**Kick-off: mannequin head holder for table tops**

Hairdressing schools and wig makers need a holder that keeps a training head steady on an ordinary table while a student combs, cuts and sets hair. Many of these tables stand against walls or have deep aprons, so no edge can be reached. The tops are smooth laminate or glass, and must not be drilled, glued or marked.

**Volume:** 50,000 a year.

**The head:** up to 1.5 kg. Its soft neck has a tapered socket, about 25 mm wide at the mouth and 20 mm at the top, 60 mm deep. Take the centre of mass as 120 mm above the neck's underside.

**Goals**
- Combing pulls sideways with up to 20 N, at the height of the centre of mass. The holder must not rock or slide, and the head must not slip from its set position.
- The head turns fully round and tilts at least 30 degrees in any direction, and locks anywhere in that range.
- The neck's underside stays at least 180 mm above the table, so that long hair hangs free.
- Students set, adjust and release the holder without tools, with no more than 50 N from either hand.
- Once set, it holds for a three-hour lesson.
- It travels in a kit bag: under 500 g, and within 155 mm square and 300 mm high.
- It stands on a clear patch of table 155 mm square.
- It lives with water, shampoo and hair oil, at room temperature.

**Our shop:** we make moulded and pressed goods. Our moulding machines have no unscrewing cores, and our wire bender takes only plain, unmachined wire.

## Design

**1. What the head does to the table**

I put the tilting joint 178 mm above the table and the neck's underside 42 mm above the joint. The head's centre is then 162 mm above the joint and 340 mm above the table.

- At the table: 20 N × 0.34 m = 6.8 N m. A head tilted 37.5 degrees adds 14.7 N × 0.162 m × sin 37.5° = 1.4 N m. Total: 8.2 N m.
- At the joint: 20 N × 0.162 m + 1.4 N m = 4.7 N m.

**2. Holding to a table with no edge**

A clamp has nothing to grip. A weighted base 155 mm across needs 8.2 / 0.0775 = 106 N, or 10.8 kg, against a limit of 500 g. That leaves vacuum.

A plain push-down sucker stores only what the hand puts in. With 100 N from two hands on a rim of 77 mm radius, the far side unloads at 100 × 0.077 / 2 = 3.9 N m. So a mechanism must lift the middle of the pad after it has been seated.

The pad is a 150 mm disc of 45 Shore A NBR, chosen for hair oil. It is 4 mm thick, with a 1.5 mm dish holding about 15 cm³ of air. The hollow body stands on the pad's edge with a 2 mm wide rim, so the harder the pad pulls, the harder the rim presses the seal. The body itself need not be airtight.

I estimate that lifting the middle opens the space to 35 cm³. The pressure drop is then 101 × (1 − 15/35) = 58 kPa. The estimated pull is about 430 N, still to be tested. The far side of the rim then unloads at 430 × 0.073 / 2 = 15.7 N m.

**3. Lifting the pad with one bent rod**

Handle, shaft and crank are one 6 mm steel rod, so no key or pin has to carry torque. The crank's throw is 3 mm. Swinging the handle 205 degrees lifts the pad's middle 5.8 mm before anything flexes. The crank stops 12.4 degrees past its top, with the handle on the body's lower step, and the pad's pull keeps it there.

Hand force: 430 N × 3 mm, plus 40% for friction, is 1.8 N m. That is 33 N at 55 mm along the handle, and the real peak is lower because the full pull comes only near top centre.

One lug in the middle of the crank would bend the rod with 215 N × 58 mm = 12.5 N m, or 590 MPa, above the 355 MPa yield of S355. Two hooked ears, 33 mm either side of the middle, cut the arm to 25 mm and the stress to 250 MPa.

The ears belong to a U-shaped steel lug, welded to an 80 mm steel plate inside the rubber. The plate spreads the lift and leaves a free ring of rubber to stretch.

**4. Aiming and locking the head**

A hinge tilts in one plane only, so the joint is a 30 mm ball. A side screw would need 4.7 / (2 × 0.3 × 0.015) = 520 N on one spot of the ball, and would still hold little against turning about the screw's own axis. Instead, a spoked wheel screws onto the neck and clamps the ball between its lip and a seat, all the way round.

Lip and seat touch the ball 20 degrees from its equator. The ring force is then 1 / sin 20° = 2.9 times the thread's pull. At a friction of 0.3 the friction angle is 17 degrees, so the wedge still lets go when slackened.

Thread and lip friction together take about 20 mm of torque arm, so 4 N m on the wheel pulls with 200 N and the ball holds about 3.7 N m. The worst case of 4.7 N m needs 5.1 N m on the wheel: 43 N from each of two hands at 60 mm radius. This bends a 9 mm spoke root to about 21 MPa.

The wheel's mouth is 27.8 mm wide. It passes the 25 mm peg but keeps the ball captive. The neck thread is 42 × 4 mm; its lead angle is under 2 degrees, so it does not unwind.

**5. A thick peg without thick plastic**

The peg tapers from 25 to 20.5 mm over 56 mm, with six flutes whose lands bite the soft socket. Its 14 mm stem sees 17 MPa at 4.7 N m, easy for PA6-GF30.

Moulded solid, a 25 mm section would sink and cool slowly. A hole cored from the top must narrow downwards; with 4 mm of wall at the top it leaves over 6 mm at the taper's foot. So a ribbed core is moulded first, and the peg goes over it as a 4 mm skin.

**6. Making the pieces at 50,000 a year**

- **Body, ABS:** injection moulded, nominal wall 3 mm. Two jaws form the outside thread and two pins the lever's holes. The gate is on the neck's flat top, clear of rim and ball seat.
- **Wheel, ABS:** injection moulded, parted through spokes and ring. With no unscrewing core in our shop, it is bought with its thread moulded in.
- **Peg core and peg, PA6-GF30:** two injection moulds, split lengthwise. Slots and flutes open the way the halves leave.
- **Lever, S355:** plain rod bent at one radius, cut, chamfered and nickel plated.
- **Lug and plate, DC01:** pressed, spot welded together and zinc plated.
- **Pad, NBR:** compression moulded over the primed plate, with the flash line high on the edge, off the sealing face.
- **Bought, besides the wheel:** one push-on retaining ring, 6 × 11 × 0.25 mm. It bites a plain shaft, so the lever needs no groove.

**7. Assembly**

1. Grease the crank. Push the lever, tip first and handle upright, through both walls of the open body.
2. Push the retaining ring onto the tip, up to the wall.
3. Set the lug on the plate's two pips, weld and plate them, then mould the pad round the plate.
4. Lower the handle to its released side. Offer the pad about 17 mm off centre and slide the hooks onto the crank, until the pad's ring drops into the skirt.
5. Lay the moulded peg's ball in its seat, pass the wheel over the peg and screw it down.
6. Try the grip on glass and the lock under side load. Pack with the lever released.

**8. Check against the brief**

| Target | Verdict |
|---|---|
| No rocking or sliding at 20 N | Met by estimate when freshly set: 8.2 N m against 15.7 N m, and sliding is held by a friction of 20 / 430 = 0.05; to be tested |
| Head does not slip | Met by calculation for a dry, freshly clamped ball, but thinly: it takes 5.1 N m on the wheel, and 50 N from each hand gives 6 N m. Oil on the ball or three hours' creep of the plastic could use that up, and the socket's grip on the peg is not worked out; all to be tested before release |
| Full turn, 30 degrees of tilt | Met: 37.5 degrees, where the stem meets the wheel's mouth |
| Neck 180 mm above the table | Met upright, at 220 mm, and at full tilt for necks up to 102 mm across: the low edge of one 100 mm across is at 178 + 42 cos 37.5° − 50 sin 37.5° = 181 mm. A column 10 mm shorter would bring it down to about 170 mm. Wider necks would still dip below 180 mm, so the heads in use must be measured |
| 50 N per hand | Met by calculation: 33 N on the lever, and 43 N per hand on the wheel |
| Three-hour hold | In doubt: 10 cm³ of crept-in air leaves 7.8 to 9.7 N m against 8.2 N m, and how much enters in three hours is not known; to be improved as below and tested |
| Table top not marked | To be tested: black rubber can stain laminate |
| Under 500 g | Met: about 470 g |
| 155 mm square, 300 mm high | Met: 150 mm square, 276 mm high |
| 155 mm square patch of table | Met: the pad and the swinging handle stay within 150 mm square |
| 50,000 a year | Not shown yet: every made piece suits tooling, but cycle times and cavities must be worked out. The wheel must be bought at a price still to be asked |
| Water, shampoo, hair oil | To be tested, above all oil on stressed ABS |

**Weak spots**

- Air creeps in. After 10 cm³ I estimate that a pad 138 mm across would pull with 225 N, and its far rim would unload at 7.5 N m, under the worst load of 8.2 N m. The pad and the body's skirt are therefore 150 mm across: if the pull grows with the area, the far rim then unloads at 225 × (73/67)² × 0.073 / 2 = 9.7 N m. If it falls with the vacuum instead, to 101 × (1 − 25/35) = 29 kPa, half the fresh pull is left and the rim unloads at 215 × 0.073 / 2 = 7.8 N m, which is too little. Resetting the lever during a lesson would miss the brief, so this stays open: a flatter dish or a longer throw must be worked out, and the air that enters in three hours must be measured.
- The worst head position needs two hands on the wheel. One hand on one spoke will not reach 5 N m.
- The spokes meet the hub without a fillet. At 10 N m their roots would see about 41 MPa even without that notch, close to ABS's yield. A fillet and a thicker root must be drawn before release, and first samples must be overtightened on purpose.
- The wheel comes from outside. Chasing its thread would be slow at this volume, so it is bought from a moulder who has unscrewing cores. The groove runs out without a relief, as such a core leaves it.
- The plate's top is bare of rubber round the lug, where the mould closes on it. Only zinc protects it there.

**Open points**

- Pad: no release before it has held for three hours.
- Column: no release before the necks are measured.
- Ball and socket: no release before their grip has been tested, with oil and for three hours.
- Bought wheel: its price is still to be asked, and the order for its mould waits until the spoke roots are redrawn.

design.py (build123d, millimetres) builds the pieces and their assembly, and ends with product, the parts list, where each made piece names the folder of its shop programs. Its other words: bodies: what moves as one, the first standing still; joins: how the copies of a body hold; joints: a tree, each at 0 in the pose drawn; after: joints that move first; holds_by: the pair that keeps a setting, or hand, or load; flexible: thin and springy; stops: copies that meet at the end of a range; followers: pushed along until they touch; order: each copy with the way it comes from, and how far; show: about six seconds of the product at work; comes_out: pulls right out; pushed: stays until it is moved on; bends: pressed aside as the other moves; carries: the load of its use; yearly: how many are made in a year; spec: the ratings, loads, sizes and flows of such a product; turn: leaves its place by turning; lead: screwed in along its way.

FILE: design.py
"""Suction-base mannequin head holder: a crank lifts a rubber pad, and a spoked wheel clamps the peg's ball."""

from math import atan, ceil, cos, degrees, radians, sin, sqrt, tan

from build123d import *


DRAFT, CORE_DRAFT = 1, 0.7

# Pad, of 45 Shore A, and the plate in it
PAD_D, PAD_T = 150, 4
SEAL_R, HOLLOW_H = 70.5, 1.5  # barely dished inside the seal, so that the edge meets the table first
SPIGOT_R, SPIGOT_W, SPIGOT_H = 70.7, 2.5, 3  # a ring that centres the pad in the skirt
PLATE_D, PLATE_T = 80, 1.5
KEY_HOLES, KEY_D, KEY_R = 4, 5, 33  # the rubber keys through the plate
PIP_D, PIP_H, PIP_X, PIP_PLAY = 4, 0.8, 12, 0.1  # two half-sheared pips locate the lug for welding
POCKET_PLAY, LAND_W = 1, 1.5  # the mould clears the lug, and closes on the plate round it

# Lug: a U whose two ears hook over the crank, far apart, so that the crank is loaded near its bearings
LUG_SPAN, LUG_W, LUG_T, LUG_BEND_R = 68, 22, 2, 1.5
HOOK_H, HOOK_ARM, HOOK_NOSE = 8, 6, 1  # the slot, the arm over it, and the nose that keeps the crank in
HOOK_PLAY, HOOK_TOP_PLAY = 0.8, 0.1  # beside and over the released crank

# Body; its heights count from the rim
WALL, RIM_LAND = 3, 2  # the rim is narrowed, to press the seal and lead the pad's ring in
SKIRT_R, SKIRT_H = 74, 11.5
STEP_R, STEP_H, EDGE_R = 66.3, 24.5, 3.5
DOME_R, DOME_CROWN = 53, 45
COLUMN_R, COLUMN_FOOT = 32, 38
SHOULDER_R, SHOULDER_H, SHOULDER_EDGE_R = 24, 139.5, 2.5
NECK_R = 21
SHAFT_H, BALL_H = 18, 174
SEAT_TOP, SEAT_BOTTOM, CUP_R = -3, -9, 7  # from the ball's centre
WEDGE, SEAT_GAP = 20, 0.2  # seat and lip touch the ball this many degrees off its equator, and let go of it
BEARING_D, BOSS_X, BOSS_W = 6.3, 58, 13  # the lever turns in two bosses inside the wall
PASS_LIFT, BEND_ROOM = 0.5, 0.7  # the crank passes this far over the round seat, and the mouth clears the handle's bend

# Neck thread, 42 x 4, right hand, stub form with 60 degree flanks; nearly four turns engage, and it locks itself
THREAD_H = 147
PITCH, THREAD_DEPTH, FLANK, THREAD_PLAY = 4, 1.2, 30, 0.2
NECK_ROOT_W, WHEEL_ROOT_W = 1.4, 1.3
COUNTERBORE_R, COUNTERBORE_H = 21.4, 3  # leaves the wheel over 2 mm to tighten before it meets the thread's end
WHEEL_TURNS = 7.25  # of its groove, which runs out with no relief, as an unscrewing core leaves it

# Wheel; its heights count from the ball's centre
HUB_R, HUB_BOTTOM, HUB_TOP = 25, -25.5, 10
DISH_R, MOUTH_R, MOUTH_TOP = 23, 13.9, 6.4
LIP_BOTTOM, ROOF_H = 3.5, 5.5
SPOKES, SPOKE_Z, SPOKE_REACH = 5, -6.8, 66.3
SPOKE_ROOT_D, SPOKE_D, SPOKE_END_D, SPOKE_END_R = 9, 11.2, 8.4, 3.2
SLOTS, SLOT_PITCH, SLOT_R, SLOT_L, SLOT_W, SLOT_TOP = 4, 9.8, 44, 8, 2.2, 1.6  # the spokes are cored from below, between ribs
RING_R, RING_D = 42.8, 5.4

# Peg, from the ball's centre; its taper fits the 20 to 25 mm socket of a training head
BALL_R, STEM_R, TAPER_R, TAPER_H = 15, 7, 12.5, 42
TOP_R, TOP_H, TOP_CROWN = 10.25, 98, 0.3
FLUTES, FLUTE_W, FLUTE_DEPTH, FLUTE_FOOT = 6, 4.6, 1.9, 44
SEAM_W, SEAM_H = 0.5, 0.15
BALL_FOOT, BORE_R, BORE_TOP = -13.2, 5.3, 8  # the ball is whole where the seat meets it at full tilt
PIN_D, PIN_HEIGHTS = 1.5, (30, 74)  # marks of the pins that steady the core in the mould

# The peg's core: a ribbed first shot, over which the peg is moulded as an even skin
SKIN, CORE_WEB, CORE_SLOTS, CORE_PITCH = 4, 2.5, 14, 5.5

# Lever
ROD_D, BEND_R, ROD_CHAMFER = 6, 6.5, 0.5
TIP_X, HANDLE_X = -71, 71
HANDLE = [(33.5, 0), (15.5, 29), (20, -11)]  # length and slope of each straight
THROW, CRANK_L, RAMP = 3, 72, 18
CLIP_X, CLIP_D, CLIP_T, CLIP_GRIP = -66.4, 11, 0.25, 0.02  # a push-on ring for a plain 6 mm shaft; a smaller clip would need a groove in the bent rod
CLIP_TEETH, TOOTH_ROOT_D, TOOTH_GAP, TOOTH_RISE = 6, 8.5, 1, 0.8

REST = 12.4  # the handle lies this far below level, on the skirt
WHEEL_TURN, PEG_TURN, PEG_LEAN, LEAN_WAY = -23, -74, 5.6, 151

SLOPE, CORE_SLOPE = tan(radians(DRAFT)), tan(radians(CORE_DRAFT))
PLATE_Z = HOLLOW_H + (PAD_T - PLATE_T) / 2
SHAFT_Z, BALL_Z, LUG_Z = PAD_T + SHAFT_H, PAD_T + BALL_H, PLATE_Z + PLATE_T
NECK_H, TOUCH_H = BALL_H + SEAT_TOP, BALL_R * sin(radians(WEDGE))
MOUTH_H = (BALL_R - MOUTH_R * cos(radians(WEDGE))) / sin(radians(WEDGE))
WHEEL_BORE_R, WHEEL_ROOT_R = NECK_R - THREAD_DEPTH + THREAD_PLAY, NECK_R + THREAD_PLAY
# The wheel's groove lies over the neck's ridge, with the lower flanks together, as the lip meets the ball
WHEEL_THREAD_Z = THREAD_H - BALL_H + PITCH * (WHEEL_TURN / 360 - 0.5) + 0.75 * THREAD_PLAY
RAMP_L = THROW / tan(radians(RAMP))
CRANK_Y, CRANK_DROP = THROW * sin(radians(REST)), THROW * cos(radians(REST))
HOOK_TOP = SHAFT_Z - CRANK_DROP + ROD_D / 2 + HOOK_TOP_PLAY - LUG_Z
LUG_H = HOOK_TOP + HOOK_ARM


def on_ball(z, centre=0):
    """The point of the ball's outline that lies z over its centre."""
    return Vector(sqrt(BALL_R**2 - z**2), centre + z)


def corners(sketch, *points):
    """The sketch's corners nearest to the points."""
    return [sketch.vertices().sort_by_distance(point)[0] for point in points]


def thread_groove(root_r, root_w, open_r, start, turns, root_fillet=0):
    """The turns of a thread's groove that passes the height start on the -x side and ends so many turns higher."""
    open_w = root_w + 2 * abs(open_r - root_r) * tan(radians(FLANK))
    with BuildPart() as turn:
        with BuildLine() as path:
            Helix(PITCH, PITCH, NECK_R)
        with BuildSketch(Plane.XZ) as section:
            Polygon((root_r, -root_w / 2), (open_r, -open_w / 2), (open_r, open_w / 2), (root_r, root_w / 2), align=None)
            if root_fillet:
                fillet(corners(section, (root_r, -root_w / 2), (root_r, root_w / 2)), root_fillet)
        sweep(path=path.line, is_frenet=True)
    return [Pos(0, 0, start + (k + turns % 1) * PITCH) * Rot(0, 0, 180 + 360 * (turns % 1)) * turn.part for k in range(int(turns))]


def bearing(side):
    """The lever's round seat, through wall and boss on that side."""
    with BuildPart() as hole:
        with BuildSketch(Plane.YZ.offset(side * SKIRT_R)), Locations((0, SHAFT_H)):
            Circle(BEARING_D / 2)
        extrude(amount=-side * (SKIRT_R - BOSS_X + 1))
    return hole.part


def handle_hole():
    """The seat on the handle's side; over it the hole flares outward, to pass the crank's ramps."""
    with BuildPart() as hole:
        for x, room in ((BOSS_X - 1, 0), (BOSS_X, 0), (HANDLE_X - BEND_R, 0), (STEP_R, BEND_ROOM), (SKIRT_R, BEND_ROOM + 0.2)):
            flare = max(x - BOSS_X, 0) * tan(radians(RAMP))
            with BuildSketch(Plane.YZ.offset(x)), Locations((0, SHAFT_H + PASS_LIFT)):
                SlotOverall(BEARING_D / cos(radians(RAMP)) + 2 * flare + room, BEARING_D + 2 * room)
        loft(ruled=True)
        add(bearing(1))
    return hole.part


def boss():
    """The bearing's boss on the +x side; it hangs from the step's roof."""
    foot, length = SHAFT_H - BOSS_W / 2, STEP_R - WALL + 0.7 - BOSS_X
    with BuildPart() as block:
        with BuildSketch(Plane.XY.offset(foot)), Locations((BOSS_X + 0.2 + length / 2, 0)):
            Rectangle(length, BOSS_W)
        extrude(amount=STEP_H - WALL + 1 - foot, taper=-DRAFT)
        fillet(block.edges().filter_by(Axis.X).group_by(Axis.Z)[0], BOSS_W / 2 - 1)
    return block.part


def make_body():
    rim, seat = on_ball(SEAT_TOP, BALL_H) + (SEAT_GAP / 4, 0), on_ball(SEAT_BOTTOM, BALL_H) + (SEAT_GAP, 0)
    floor = BALL_H - BALL_R - 0.5
    skirt_top, step_top = SKIRT_R - SKIRT_H * SLOPE, STEP_R - (STEP_H - SKIRT_H) * SLOPE
    dome_foot, bore = STEP_H + 1, NECK_R - THREAD_DEPTH - WALL
    with BuildPart() as body:
        with BuildSketch(Plane.XZ) as outside:
            with BuildLine():
                Polyline((0, floor), (0, 0), (SKIRT_R, 0), (skirt_top, SKIRT_H), (STEP_R, SKIRT_H), (step_top, STEP_H), (DOME_R, dome_foot))
                RadiusArc((DOME_R, dome_foot), (COLUMN_R, COLUMN_FOOT), -DOME_CROWN)
                Polyline((COLUMN_R, COLUMN_FOOT), (SHOULDER_R, SHOULDER_H), (NECK_R, SHOULDER_H), (NECK_R, NECK_H), rim)
                ThreePointArc(rim, on_ball(-TOUCH_H, BALL_H), seat)
                Polyline(seat, (CUP_R, floor), (0, floor))
            make_face()
            fillet(corners(outside, (skirt_top, SKIRT_H), (step_top, STEP_H)), EDGE_R)
            fillet(corners(outside, (SHOULDER_R, SHOULDER_H)), SHOULDER_EDGE_R)
            fillet(corners(outside, (DOME_R, dome_foot), (COLUMN_R, COLUMN_FOOT), (CUP_R, floor)), 1.5)
            fillet(corners(outside, (STEP_R, SKIRT_H), (NECK_R, SHOULDER_H)), 0.6)
            fillet(corners(outside, (NECK_R, NECK_H)), 2 * THREAD_DEPTH)
        revolve(axis=Axis.Z)
        # hollow from below, with an even wall
        with BuildSketch(Plane.XZ) as inside:
            with BuildLine():
                steps = Polyline((0, floor - WALL), (0, 0), (SKIRT_R - RIM_LAND, 0), (SKIRT_R - WALL, WALL - RIM_LAND), (skirt_top - WALL, SKIRT_H - WALL),
                                 (STEP_R - WALL, SKIRT_H - WALL), (step_top - WALL, STEP_H - WALL), (DOME_R - 1.5, dome_foot - WALL))
                dome = RadiusArc(steps @ 1, (COLUMN_R - WALL, COLUMN_FOOT - 2), WALL - DOME_CROWN)
                Polyline(dome @ 1, (SHOULDER_R - WALL, SHOULDER_H - WALL - 1), (bore + 0.5, SHOULDER_H - 1), (bore, seat.Y + 1),
                         (bore - 1.2, seat.Y + 0.5), (CUP_R + 1.5, floor - WALL), (0, floor - WALL))
            make_face()
            fillet([v for v in inside.vertices() if 0 < v.Y < SHOULDER_H], 1)
            fillet(inside.vertices().group_by(Axis.Y)[-1], 0.6)
        revolve(axis=Axis.Z, mode=Mode.SUBTRACT)
        for turn in thread_groove(NECK_R - THREAD_DEPTH, NECK_ROOT_W, NECK_R + 0.3, THREAD_H, ceil((NECK_H - THREAD_H) / PITCH + 0.5), root_fillet=0.6):
            add(turn, mode=Mode.SUBTRACT)
        with PolarLocations(0, 2):
            add(boss())
        add([handle_hole(), bearing(-1)], mode=Mode.SUBTRACT)
    return body.part


def wheel_moulding():
    """The wheel without its thread, which the same mould forms."""
    mouth, lip = (MOUTH_R, MOUTH_H), (MOUTH_R + (MOUTH_H - LIP_BOTTOM) * tan(radians(WEDGE)), LIP_BOTTOM)
    roof, entry = ((WHEEL_BORE_R + (SPOKE_Z - z) * CORE_SLOPE, z) for z in (ROOF_H, HUB_BOTTOM + COUNTERBORE_H + THREAD_DEPTH))
    counterbore = (COUNTERBORE_R, HUB_BOTTOM + COUNTERBORE_H), (COUNTERBORE_R + COUNTERBORE_H * 2 * SLOPE, HUB_BOTTOM)
    root, end = HUB_R - 2, (SPOKE_REACH, SPOKE_END_D / 2)
    with BuildPart() as spoke:
        with BuildSketch() as outline:
            with BuildLine():
                side = ThreePointArc((root, SPOKE_ROOT_D / 2), (RING_R, SPOKE_D / 2), end)
                Polyline(end, (SPOKE_REACH, 0), (root, 0), side @ 0)
            make_face()
            fillet(corners(outline, end), SPOKE_END_R)
        revolve(axis=Axis.X)
    with BuildPart() as slot:
        with BuildSketch(Plane.XY.offset(SLOT_TOP)), Locations((SLOT_R, 0)):
            SlotOverall(SLOT_L, SLOT_W)
        extrude(amount=-SPOKE_D, taper=-DRAFT)
        fillet(slot.faces().sort_by(Axis.Z)[-1].edges(), SLOT_W / 3)
    with BuildPart() as wheel:
        with BuildSketch(Plane.XZ) as hub:
            Polygon(mouth, lip, roof, entry, *counterbore, (HUB_R - (SPOKE_Z - HUB_BOTTOM) * SLOPE, HUB_BOTTOM), (HUB_R, SPOKE_Z),
                    (HUB_R - (HUB_TOP - SPOKE_Z) * SLOPE, HUB_TOP), (DISH_R, HUB_TOP), (MOUTH_R + 0.1, MOUTH_TOP), align=None)
            fillet(corners(hub, (HUB_R, HUB_TOP), (DISH_R, HUB_TOP), (HUB_R, HUB_BOTTOM), roof), 1)
        revolve(axis=Axis.Z)
        with Locations((0, 0, SPOKE_Z)):
            Torus(RING_R, RING_D / 2, rotation=(0, 0, 180 / SPOKES))
            with PolarLocations(0, SPOKES):
                add(spoke.part)
                with GridLocations(SLOT_PITCH, 0, SLOTS, 1):
                    add(slot.part, mode=Mode.SUBTRACT)
    return wheel.part


def make_wheel():
    with BuildPart() as wheel:
        add(wheel_moulding())
        for turn in thread_groove(WHEEL_ROOT_R, WHEEL_ROOT_W, WHEEL_BORE_R - 0.3, WHEEL_THREAD_Z, WHEEL_TURNS):
            add(turn, mode=Mode.SUBTRACT)
    return wheel.part


def ball_bore():
    """The hollow in the ball, by which the core stands on a pin in the peg's mould."""
    with BuildPart() as bore:
        with BuildSketch(Plane.XY.offset(BALL_FOOT)):
            Circle(BORE_R)
        extrude(amount=BORE_TOP - BALL_FOOT, taper=DRAFT)
        fillet(bore.edges().group_by(Axis.Z)[-1], 2)
    return bore.part


def make_peg_core():
    ball_r, stem_r, top = BALL_R - SKIN, STEM_R - SKIN, (TOP_R - SKIN, TOP_H - SKIN)
    stem = (stem_r, sqrt(ball_r**2 - stem_r**2))
    with BuildPart() as core:
        with BuildSketch(Plane.XZ) as outline:
            with BuildLine():
                RadiusArc((0, -ball_r), stem, -ball_r)
                Polyline(stem, (stem_r, BALL_R), (TAPER_R - SKIN, TAPER_H), top, (0, top[1]), (0, -ball_r))
            make_face()
            fillet(corners(outline, stem, top), 1)
        revolve(axis=Axis.Z)
        for side in (1, -1):
            with BuildSketch(Plane.XZ.offset(side * CORE_WEB / 2)), Locations((0, sum(PIN_HEIGHTS) / 2)), GridLocations(0, CORE_PITCH, 1, CORE_SLOTS):
                Rectangle(2 * TAPER_R, CORE_PITCH / 2)
            extrude(amount=side * TAPER_R, taper=-DRAFT, mode=Mode.SUBTRACT)
        add(ball_bore(), mode=Mode.SUBTRACT)
    return core.part


def peg_outside():
    """The peg as the two halves of its mould shape it."""
    foot, stem = on_ball(BALL_FOOT), on_ball(sqrt(BALL_R**2 - STEM_R**2))
    taper = degrees(atan((TAPER_R - TOP_R) / (TOP_H - TAPER_H)))
    with BuildPart() as flute:  # it opens toward +y, the way the mould leaves
        with BuildSketch(Plane.XZ.offset(FLUTE_W / 2)), Locations((0, TOP_H / 2)):
            SlotOverall(TOP_H, FLUTE_W, rotation=90)
        extrude(amount=-TAPER_R, taper=-2 * DRAFT)
        fillet(flute.faces().sort_by(Axis.Y)[0].edges(), FLUTE_W / 2 - 0.2)
    with BuildPart() as peg:
        with BuildSketch(Plane.XZ) as outline:
            with BuildLine():
                RadiusArc(foot, stem, -BALL_R)
                Polyline(stem, (TAPER_R, TAPER_H), (TOP_R, TOP_H), (0, TOP_H + TOP_CROWN), (0, BALL_FOOT), foot)
            make_face()
            fillet(corners(outline, (TOP_R, TOP_H), stem, foot), 1)
        revolve(axis=Axis.Z)
        for k in range(FLUTES // 2):
            way = (k + 0.5) * 360 / FLUTES
            place = Rot(0, 0, way) * Pos(TAPER_R - FLUTE_DEPTH + FLUTE_W / 2, 0, FLUTE_FOOT) * Rot(0, -taper, 0) * Rot(0, 0, -way)
            add([place * flute.part, Rot(0, 0, 180) * place * flute.part], mode=Mode.SUBTRACT)
        # the seam where the mould parts; it is kept off the ball's clamping face
        with BuildSketch(Plane.XZ):
            edge = [(r + SEAM_H, z) for r, z in ((STEM_R, stem.Y + 1), (TAPER_R, TAPER_H), (TOP_R, TOP_H - 1))]
            Polygon(*edge, *((-r, z) for r, z in reversed(edge)), align=None)
        extrude(amount=SEAM_W / 2, both=True)
    return peg.part


def pin_holes():
    """The holes of the mould's pins, from both sides down to the core."""
    with BuildPart() as pins, Locations([(0, 0, z) for z in PIN_HEIGHTS]):
        Cylinder(PIN_D / 2, 2 * BALL_R, rotation=(90, 0, 0))
    return pins.part


def make_peg():
    with BuildPart() as peg:
        add(peg_outside())
        for hollow in (ball_bore(), pin_holes(), make_peg_core()):
            add(hollow, mode=Mode.SUBTRACT)
    return peg.part


def lever_corners():
    """The corners of the lever's centre line, from the tip over the crank to the handle's end."""
    half = CRANK_L / 2
    points = [Vector(x, 0, z) for x, z in ((TIP_X, 0), (-half - RAMP_L, 0), (-half, -THROW), (half, -THROW), (half + RAMP_L, 0), (HANDLE_X, 0))]
    for length, slope in HANDLE:
        points.append(points[-1] + Vector(0, -length, 0).rotate(Axis.X, slope))
    return points


def make_lever():
    with BuildPart() as lever:
        with BuildLine() as path:
            FilletPolyline(*lever_corners(), radius=BEND_R)
        with BuildSketch(Plane.YZ.offset(TIP_X)):
            Circle(ROD_D / 2)
        sweep(path=path.line)
        chamfer(lever.faces().filter_by(GeomType.PLANE).edges(), ROD_CHAMFER)
    return lever.part


def make_clip():
    """Push-on retaining ring: its teeth lean toward +z and bite the rod."""
    bite = ROD_D / 2 - CLIP_GRIP
    with BuildPart() as clip:
        with BuildSketch(Plane.XZ):
            under = [(bite, TOOTH_RISE), (TOOTH_ROOT_D / 2, 0), (CLIP_D / 2, 0)]
            Polygon(*under, *((r, z + CLIP_T) for r, z in reversed(under)), align=None)
        revolve(axis=Axis.Z)
        with BuildSketch(), PolarLocations(ROD_D / 2, CLIP_TEETH):
            SlotOverall(TOOTH_ROOT_D - ROD_D + 0.2, TOOTH_GAP)
        extrude(amount=TOOTH_RISE + CLIP_T, mode=Mode.SUBTRACT)
    return clip.part


def ear_corners():
    """The corners of the lug's ear as y, z and radius, from its back over the top and through the hook, which opens toward -y."""
    edge, back, front = LUG_W / 2, CRANK_Y + ROD_D / 2 + HOOK_PLAY, -THROW - ROD_D / 2 - HOOK_PLAY
    nose, floor = HOOK_TOP - HOOK_NOSE, HOOK_TOP - HOOK_H
    return [(edge, LUG_H, 4), (-edge, LUG_H, 4), (-edge, nose, 2), (front, nose, 1), (front + 1.5, HOOK_TOP, 2),
            (back, HOOK_TOP, ROD_D / 2), (back, floor, ROD_D / 2), (-edge, floor, 2)]


def pip_places():
    return Locations((-PIP_X, 0), (PIP_X, 0))


def make_lug():
    with BuildPart() as lug:
        with BuildSketch(Plane.YZ) as ear:
            Polygon((-LUG_W / 2, 0), (LUG_W / 2, 0), *((y, z) for y, z, _ in ear_corners()), align=None)
            for y, z, radius in ear_corners():
                fillet(corners(ear, (y, z)), radius)
        extrude(amount=LUG_SPAN / 2, both=True)
        fillet(lug.edges().filter_by(Axis.Y).group_by(Axis.Z)[0], LUG_BEND_R + LUG_T)
        with BuildSketch(Plane.XZ), Locations((0, LUG_T + LUG_H)):
            RectangleRounded(LUG_SPAN - 2 * LUG_T, 2 * LUG_H, LUG_BEND_R)
        extrude(amount=LUG_W, both=True, mode=Mode.SUBTRACT)
        with BuildSketch(), pip_places():
            Circle(PIP_D / 2 + PIP_PLAY)
        extrude(amount=LUG_T, mode=Mode.SUBTRACT)
    return lug.part


def key_places():
    return PolarLocations(KEY_R, KEY_HOLES, start_angle=180 / KEY_HOLES)


def make_plate():
    with BuildPart() as plate:
        with BuildSketch():
            Circle(PLATE_D / 2)
            with key_places():
                Circle(KEY_D / 2, mode=Mode.SUBTRACT)
        extrude(amount=PLATE_T)
        for z, mode in ((PLATE_T, Mode.ADD), (0, Mode.SUBTRACT)):
            with BuildSketch(Plane.XY.offset(z)), pip_places():
                Circle(PIP_D / 2)
            extrude(amount=PIP_H, mode=mode)
    return plate.part

def make_pad():
    edge, flat, bare = PAD_D / 2, PLATE_D / 2, POCKET_PLAY + LAND_W
    spigot = [(SPIGOT_R - 0.2, PAD_T + SPIGOT_H), (SPIGOT_R - SPIGOT_W + 0.2, PAD_T + SPIGOT_H), (SPIGOT_R - SPIGOT_W, PAD_T)]
    with BuildPart() as pad:
        with BuildSketch(Plane.XZ) as section:
            Polygon((0, HOLLOW_H), (flat, HOLLOW_H), (SEAL_R, 0), (edge, 0), (edge, PAD_T), (SPIGOT_R, PAD_T), *spigot,
                    (flat + 1, HOLLOW_H + PAD_T), (0, HOLLOW_H + PAD_T), align=None)
            fillet(section.vertices().group_by(Axis.X)[-1], 0.5)
            fillet(corners(section, *spigot), 0.8)
        revolve(axis=Axis.Z)
        add(Pos(0, 0, PLATE_Z) * make_plate(), mode=Mode.SUBTRACT)
        with BuildSketch(Plane.XY.offset(LUG_Z)):
            RectangleRounded(LUG_SPAN + 2 * bare, LUG_W + 2 * bare, bare)
        extrude(amount=PAD_T, taper=-5 * DRAFT, mode=Mode.SUBTRACT)
    return pad.part


LEAN = Rot(0, 0, LEAN_WAY) * Rot(0, PEG_LEAN, 0)

if __name__ == "__main__":
    shaft, ball = Pos(0, 0, SHAFT_Z) * Rot(REST, 0, 0), Pos(0, 0, BALL_Z) * LEAN * Rot(0, 0, PEG_TURN)
    assembly = Compound(children=[
        Location() * make_pad(),  # Pad-1
        Pos(0, 0, PLATE_Z) * make_plate(),  # Plate-1
        Pos(0, 0, LUG_Z) * make_lug(),  # Lug-1
        Pos(0, 0, PAD_T) * make_body(),  # Body-1
        shaft * make_lever(),  # Lever-1
        shaft * Pos(CLIP_X, 0, 0) * Rot(0, -90, 0) * make_clip(),  # Clip-1
        ball * make_peg(),  # Peg-1
        ball * make_peg_core(),  # Peg core-1
        Pos(0, 0, BALL_Z) * Rot(0, 0, WHEEL_TURN) * make_wheel(),  # Wheel-1
    ])

SWING = 180 + 2 * REST  # locked, the crank stands REST past its highest point
TILT = 37.5  # each way from upright, to where the stem meets the wheel's mouth
LEAN_X, LEAN_Y = PEG_LEAN * cos(radians(LEAN_WAY)), PEG_LEAN * sin(radians(LEAN_WAY))
UNSCREW = SEAT_TOP - HUB_BOTTOM + 0.5
PEG_AXIS = Plane(LEAN).z_dir

product = {
    "name": "Suction-base mannequin head holder",
    "yearly": 50000,
    "pieces": {
        "Body": {"folder": "body", "material": "ABS", "finish": "#c4c6c0 plastic"},
        "Wheel": {"folder": "wheel", "material": "ABS", "finish": "#c4c6c0 plastic"},
        "Peg": {"folder": "peg", "material": "PA6-GF30", "finish": "#bdbdbf plastic"},
        "Peg core": {"folder": "peg_core", "material": "PA6-GF30", "finish": "black plastic"},
        "Lever": {"folder": "lever", "material": "structural steel S355", "finish": "nickel"},
        "Lug": {"folder": "lug", "material": "steel DC01", "finish": "zinc steel"},
        "Plate": {"folder": "plate", "material": "steel DC01", "finish": "zinc steel"},
        "Pad": {"folder": "pad", "material": "rubber NBR", "finish": "black rubber"},
        "Clip": {"bought": "push-on retaining ring 6 x 11 x 0.25", "material": "spring steel", "finish": "nickel", "flexible": True},
    },
    "bodies": {"base": ["Body-1"], "lever": ["Lever-1", "Clip-1"], "pad": ["Pad-1", "Plate-1", "Lug-1"], "wheel": ["Wheel-1"], "peg": ["Peg-1", "Peg core-1"]},
    "joins": [
        ["Lug-1", "Plate-1", "weld"],  # two spot welds beside each ear
        ["Pad-1", "Plate-1", "overmould"],
        ["Peg-1", "Peg core-1", "overmould"],
        ["Clip-1", "Lever-1", "press"],
    ],
    "joints": [
        # locked past centre: the pad's pull holds the handle on the skirt
        {"name": "lever", "type": "hinge", "on": "base", "moves": "lever", "at": [0, 0, SHAFT_Z], "axis": [-1, 0, 0], "range": [0, SWING]},
        # only the pad's middle rises, on its own rubber; its edge stays on the table
        {"name": "lift", "type": "slide", "on": "base", "moves": "pad", "at": [0, 0, PLATE_Z], "axis": [0, 0, 1], "range": [0, THROW + CRANK_DROP - HOOK_TOP_PLAY]},
        {"name": "lock", "type": "screw", "on": "base", "moves": "wheel", "at": [0, 0, BALL_Z], "axis": [0, 0, 1],
         "pitch": PITCH, "range": [0, 360 * UNSCREW / PITCH], "comes_out": True},
        {"name": "aim", "type": "ball", "on": "base", "moves": "peg", "at": [0, 0, BALL_Z], "axis": PEG_AXIS,
         "range": {"tilt": [-TILT - LEAN_Y, TILT - LEAN_Y], "lean": [-TILT + LEAN_X, TILT + LEAN_X], "turn": [-180, 180]},  # it turns without end
         "after": {"lock": 30}, "holds_by": ["Wheel-1", "Peg-1"]},  # the wheel's thread draws its lip onto the ball
    ],
    "followers": [{"joint": "lift", "between": ["Lug-1", "Lever-1"], "pushed": True}],  # the crank drives the hooks both ways; rubber and vacuum take up their play
    "bends": [["Pad-1", "Body-1"]],  # the rim holds the rubber's edge on the table while its middle rises
    "stops": [{"joint": "lever", "at": end, "between": ["Lever-1", "Body-1"]} for end in (0, SWING)],
    "order": [
        {"put": ["Body-1"]},
        # handle upright, the greased rod is pushed through the open body, riding up and aside at each ramp
        {"put": ["Lever-1"], "turn": {"at": [0, 0, SHAFT_Z], "axis": [-1, 0, 0], "angle": SWING / 2},
         "path": [[BOSS_X - CRANK_L / 2 - RAMP_L, 0, 0], [0, 0, PASS_LIFT], [RAMP_L, THROW, 0], [CRANK_L, 0, 0], [RAMP_L, -THROW, 0], [35, 0, 0]]},
        {"put": ["Clip-1"], "from": [-1, 0, 0], "travel": 10},
        {"group": "sucker", "steps": [
            {"put": ["Plate-1"]},
            {"put": ["Lug-1"], "from": [0, 0, 1], "travel": 10},
            {"put": ["Pad-1"], "from": [0, 0, -1], "travel": 10}]},  # vulcanised round the plate in the mould
        # offered off centre and slid onto the crank, its rubber bending over the rim until the ring drops into the skirt
        {"put": ["@sucker"], "path": [[0, 0, HOOK_NOSE], [0, LUG_W / 2 + ROD_D, 0], [0, 0, -35]]},
        {"group": "ball peg", "steps": [
            {"put": ["Peg core-1"]},
            {"put": ["Peg-1"], "from": PEG_AXIS, "travel": TOP_H + BALL_R}]},  # moulded over its core
        {"put": ["@ball peg"], "from": [0, 0, 1], "travel": 20},
        {"put": ["Wheel-1"], "lead": PITCH, "at": [0, 0, BALL_Z],
         "path": [[0, 0, UNSCREW], PEG_AXIS * (UNSCREW + MOUTH_TOP) - (0, 0, UNSCREW + MOUTH_TOP - 1), PEG_AXIS * TOP_H]},
    ],
    "show": [
        {"move": {"lever": SWING}, "seconds": 1.8},
        {"move": {"lock": 90}, "seconds": 0.8},
        {"move": {"aim.lean": -30}, "seconds": 1},
        {"move": {"aim.lean": 25, "aim.turn": 180}, "seconds": 1.6},
        {"move": {"lock": 0}, "seconds": 0.8},
    ],
    "carries": [{"on": ["Peg-1"], "newtons": 15}],
    "spec": {
        "size": [PAD_D, PAD_D, 276],
        "grams": 470,
        "work": [{"drive": "lever", "by": "hand", "out": "lift", "travel": 5.5, "newtons": 430}],  # the pull of the rubber and of about 60 kPa of vacuum
        "loads": [{"on": "Peg-1", "newtons": 20, "way": [0, -1, 0], "at": [0, 0, BALL_Z + TOP_H]},
                  {"joint": "lock", "newton_metres": 10},  # two hands, each on a spoke
                  {"joint": "lever", "newtons": 40}],
    },
}
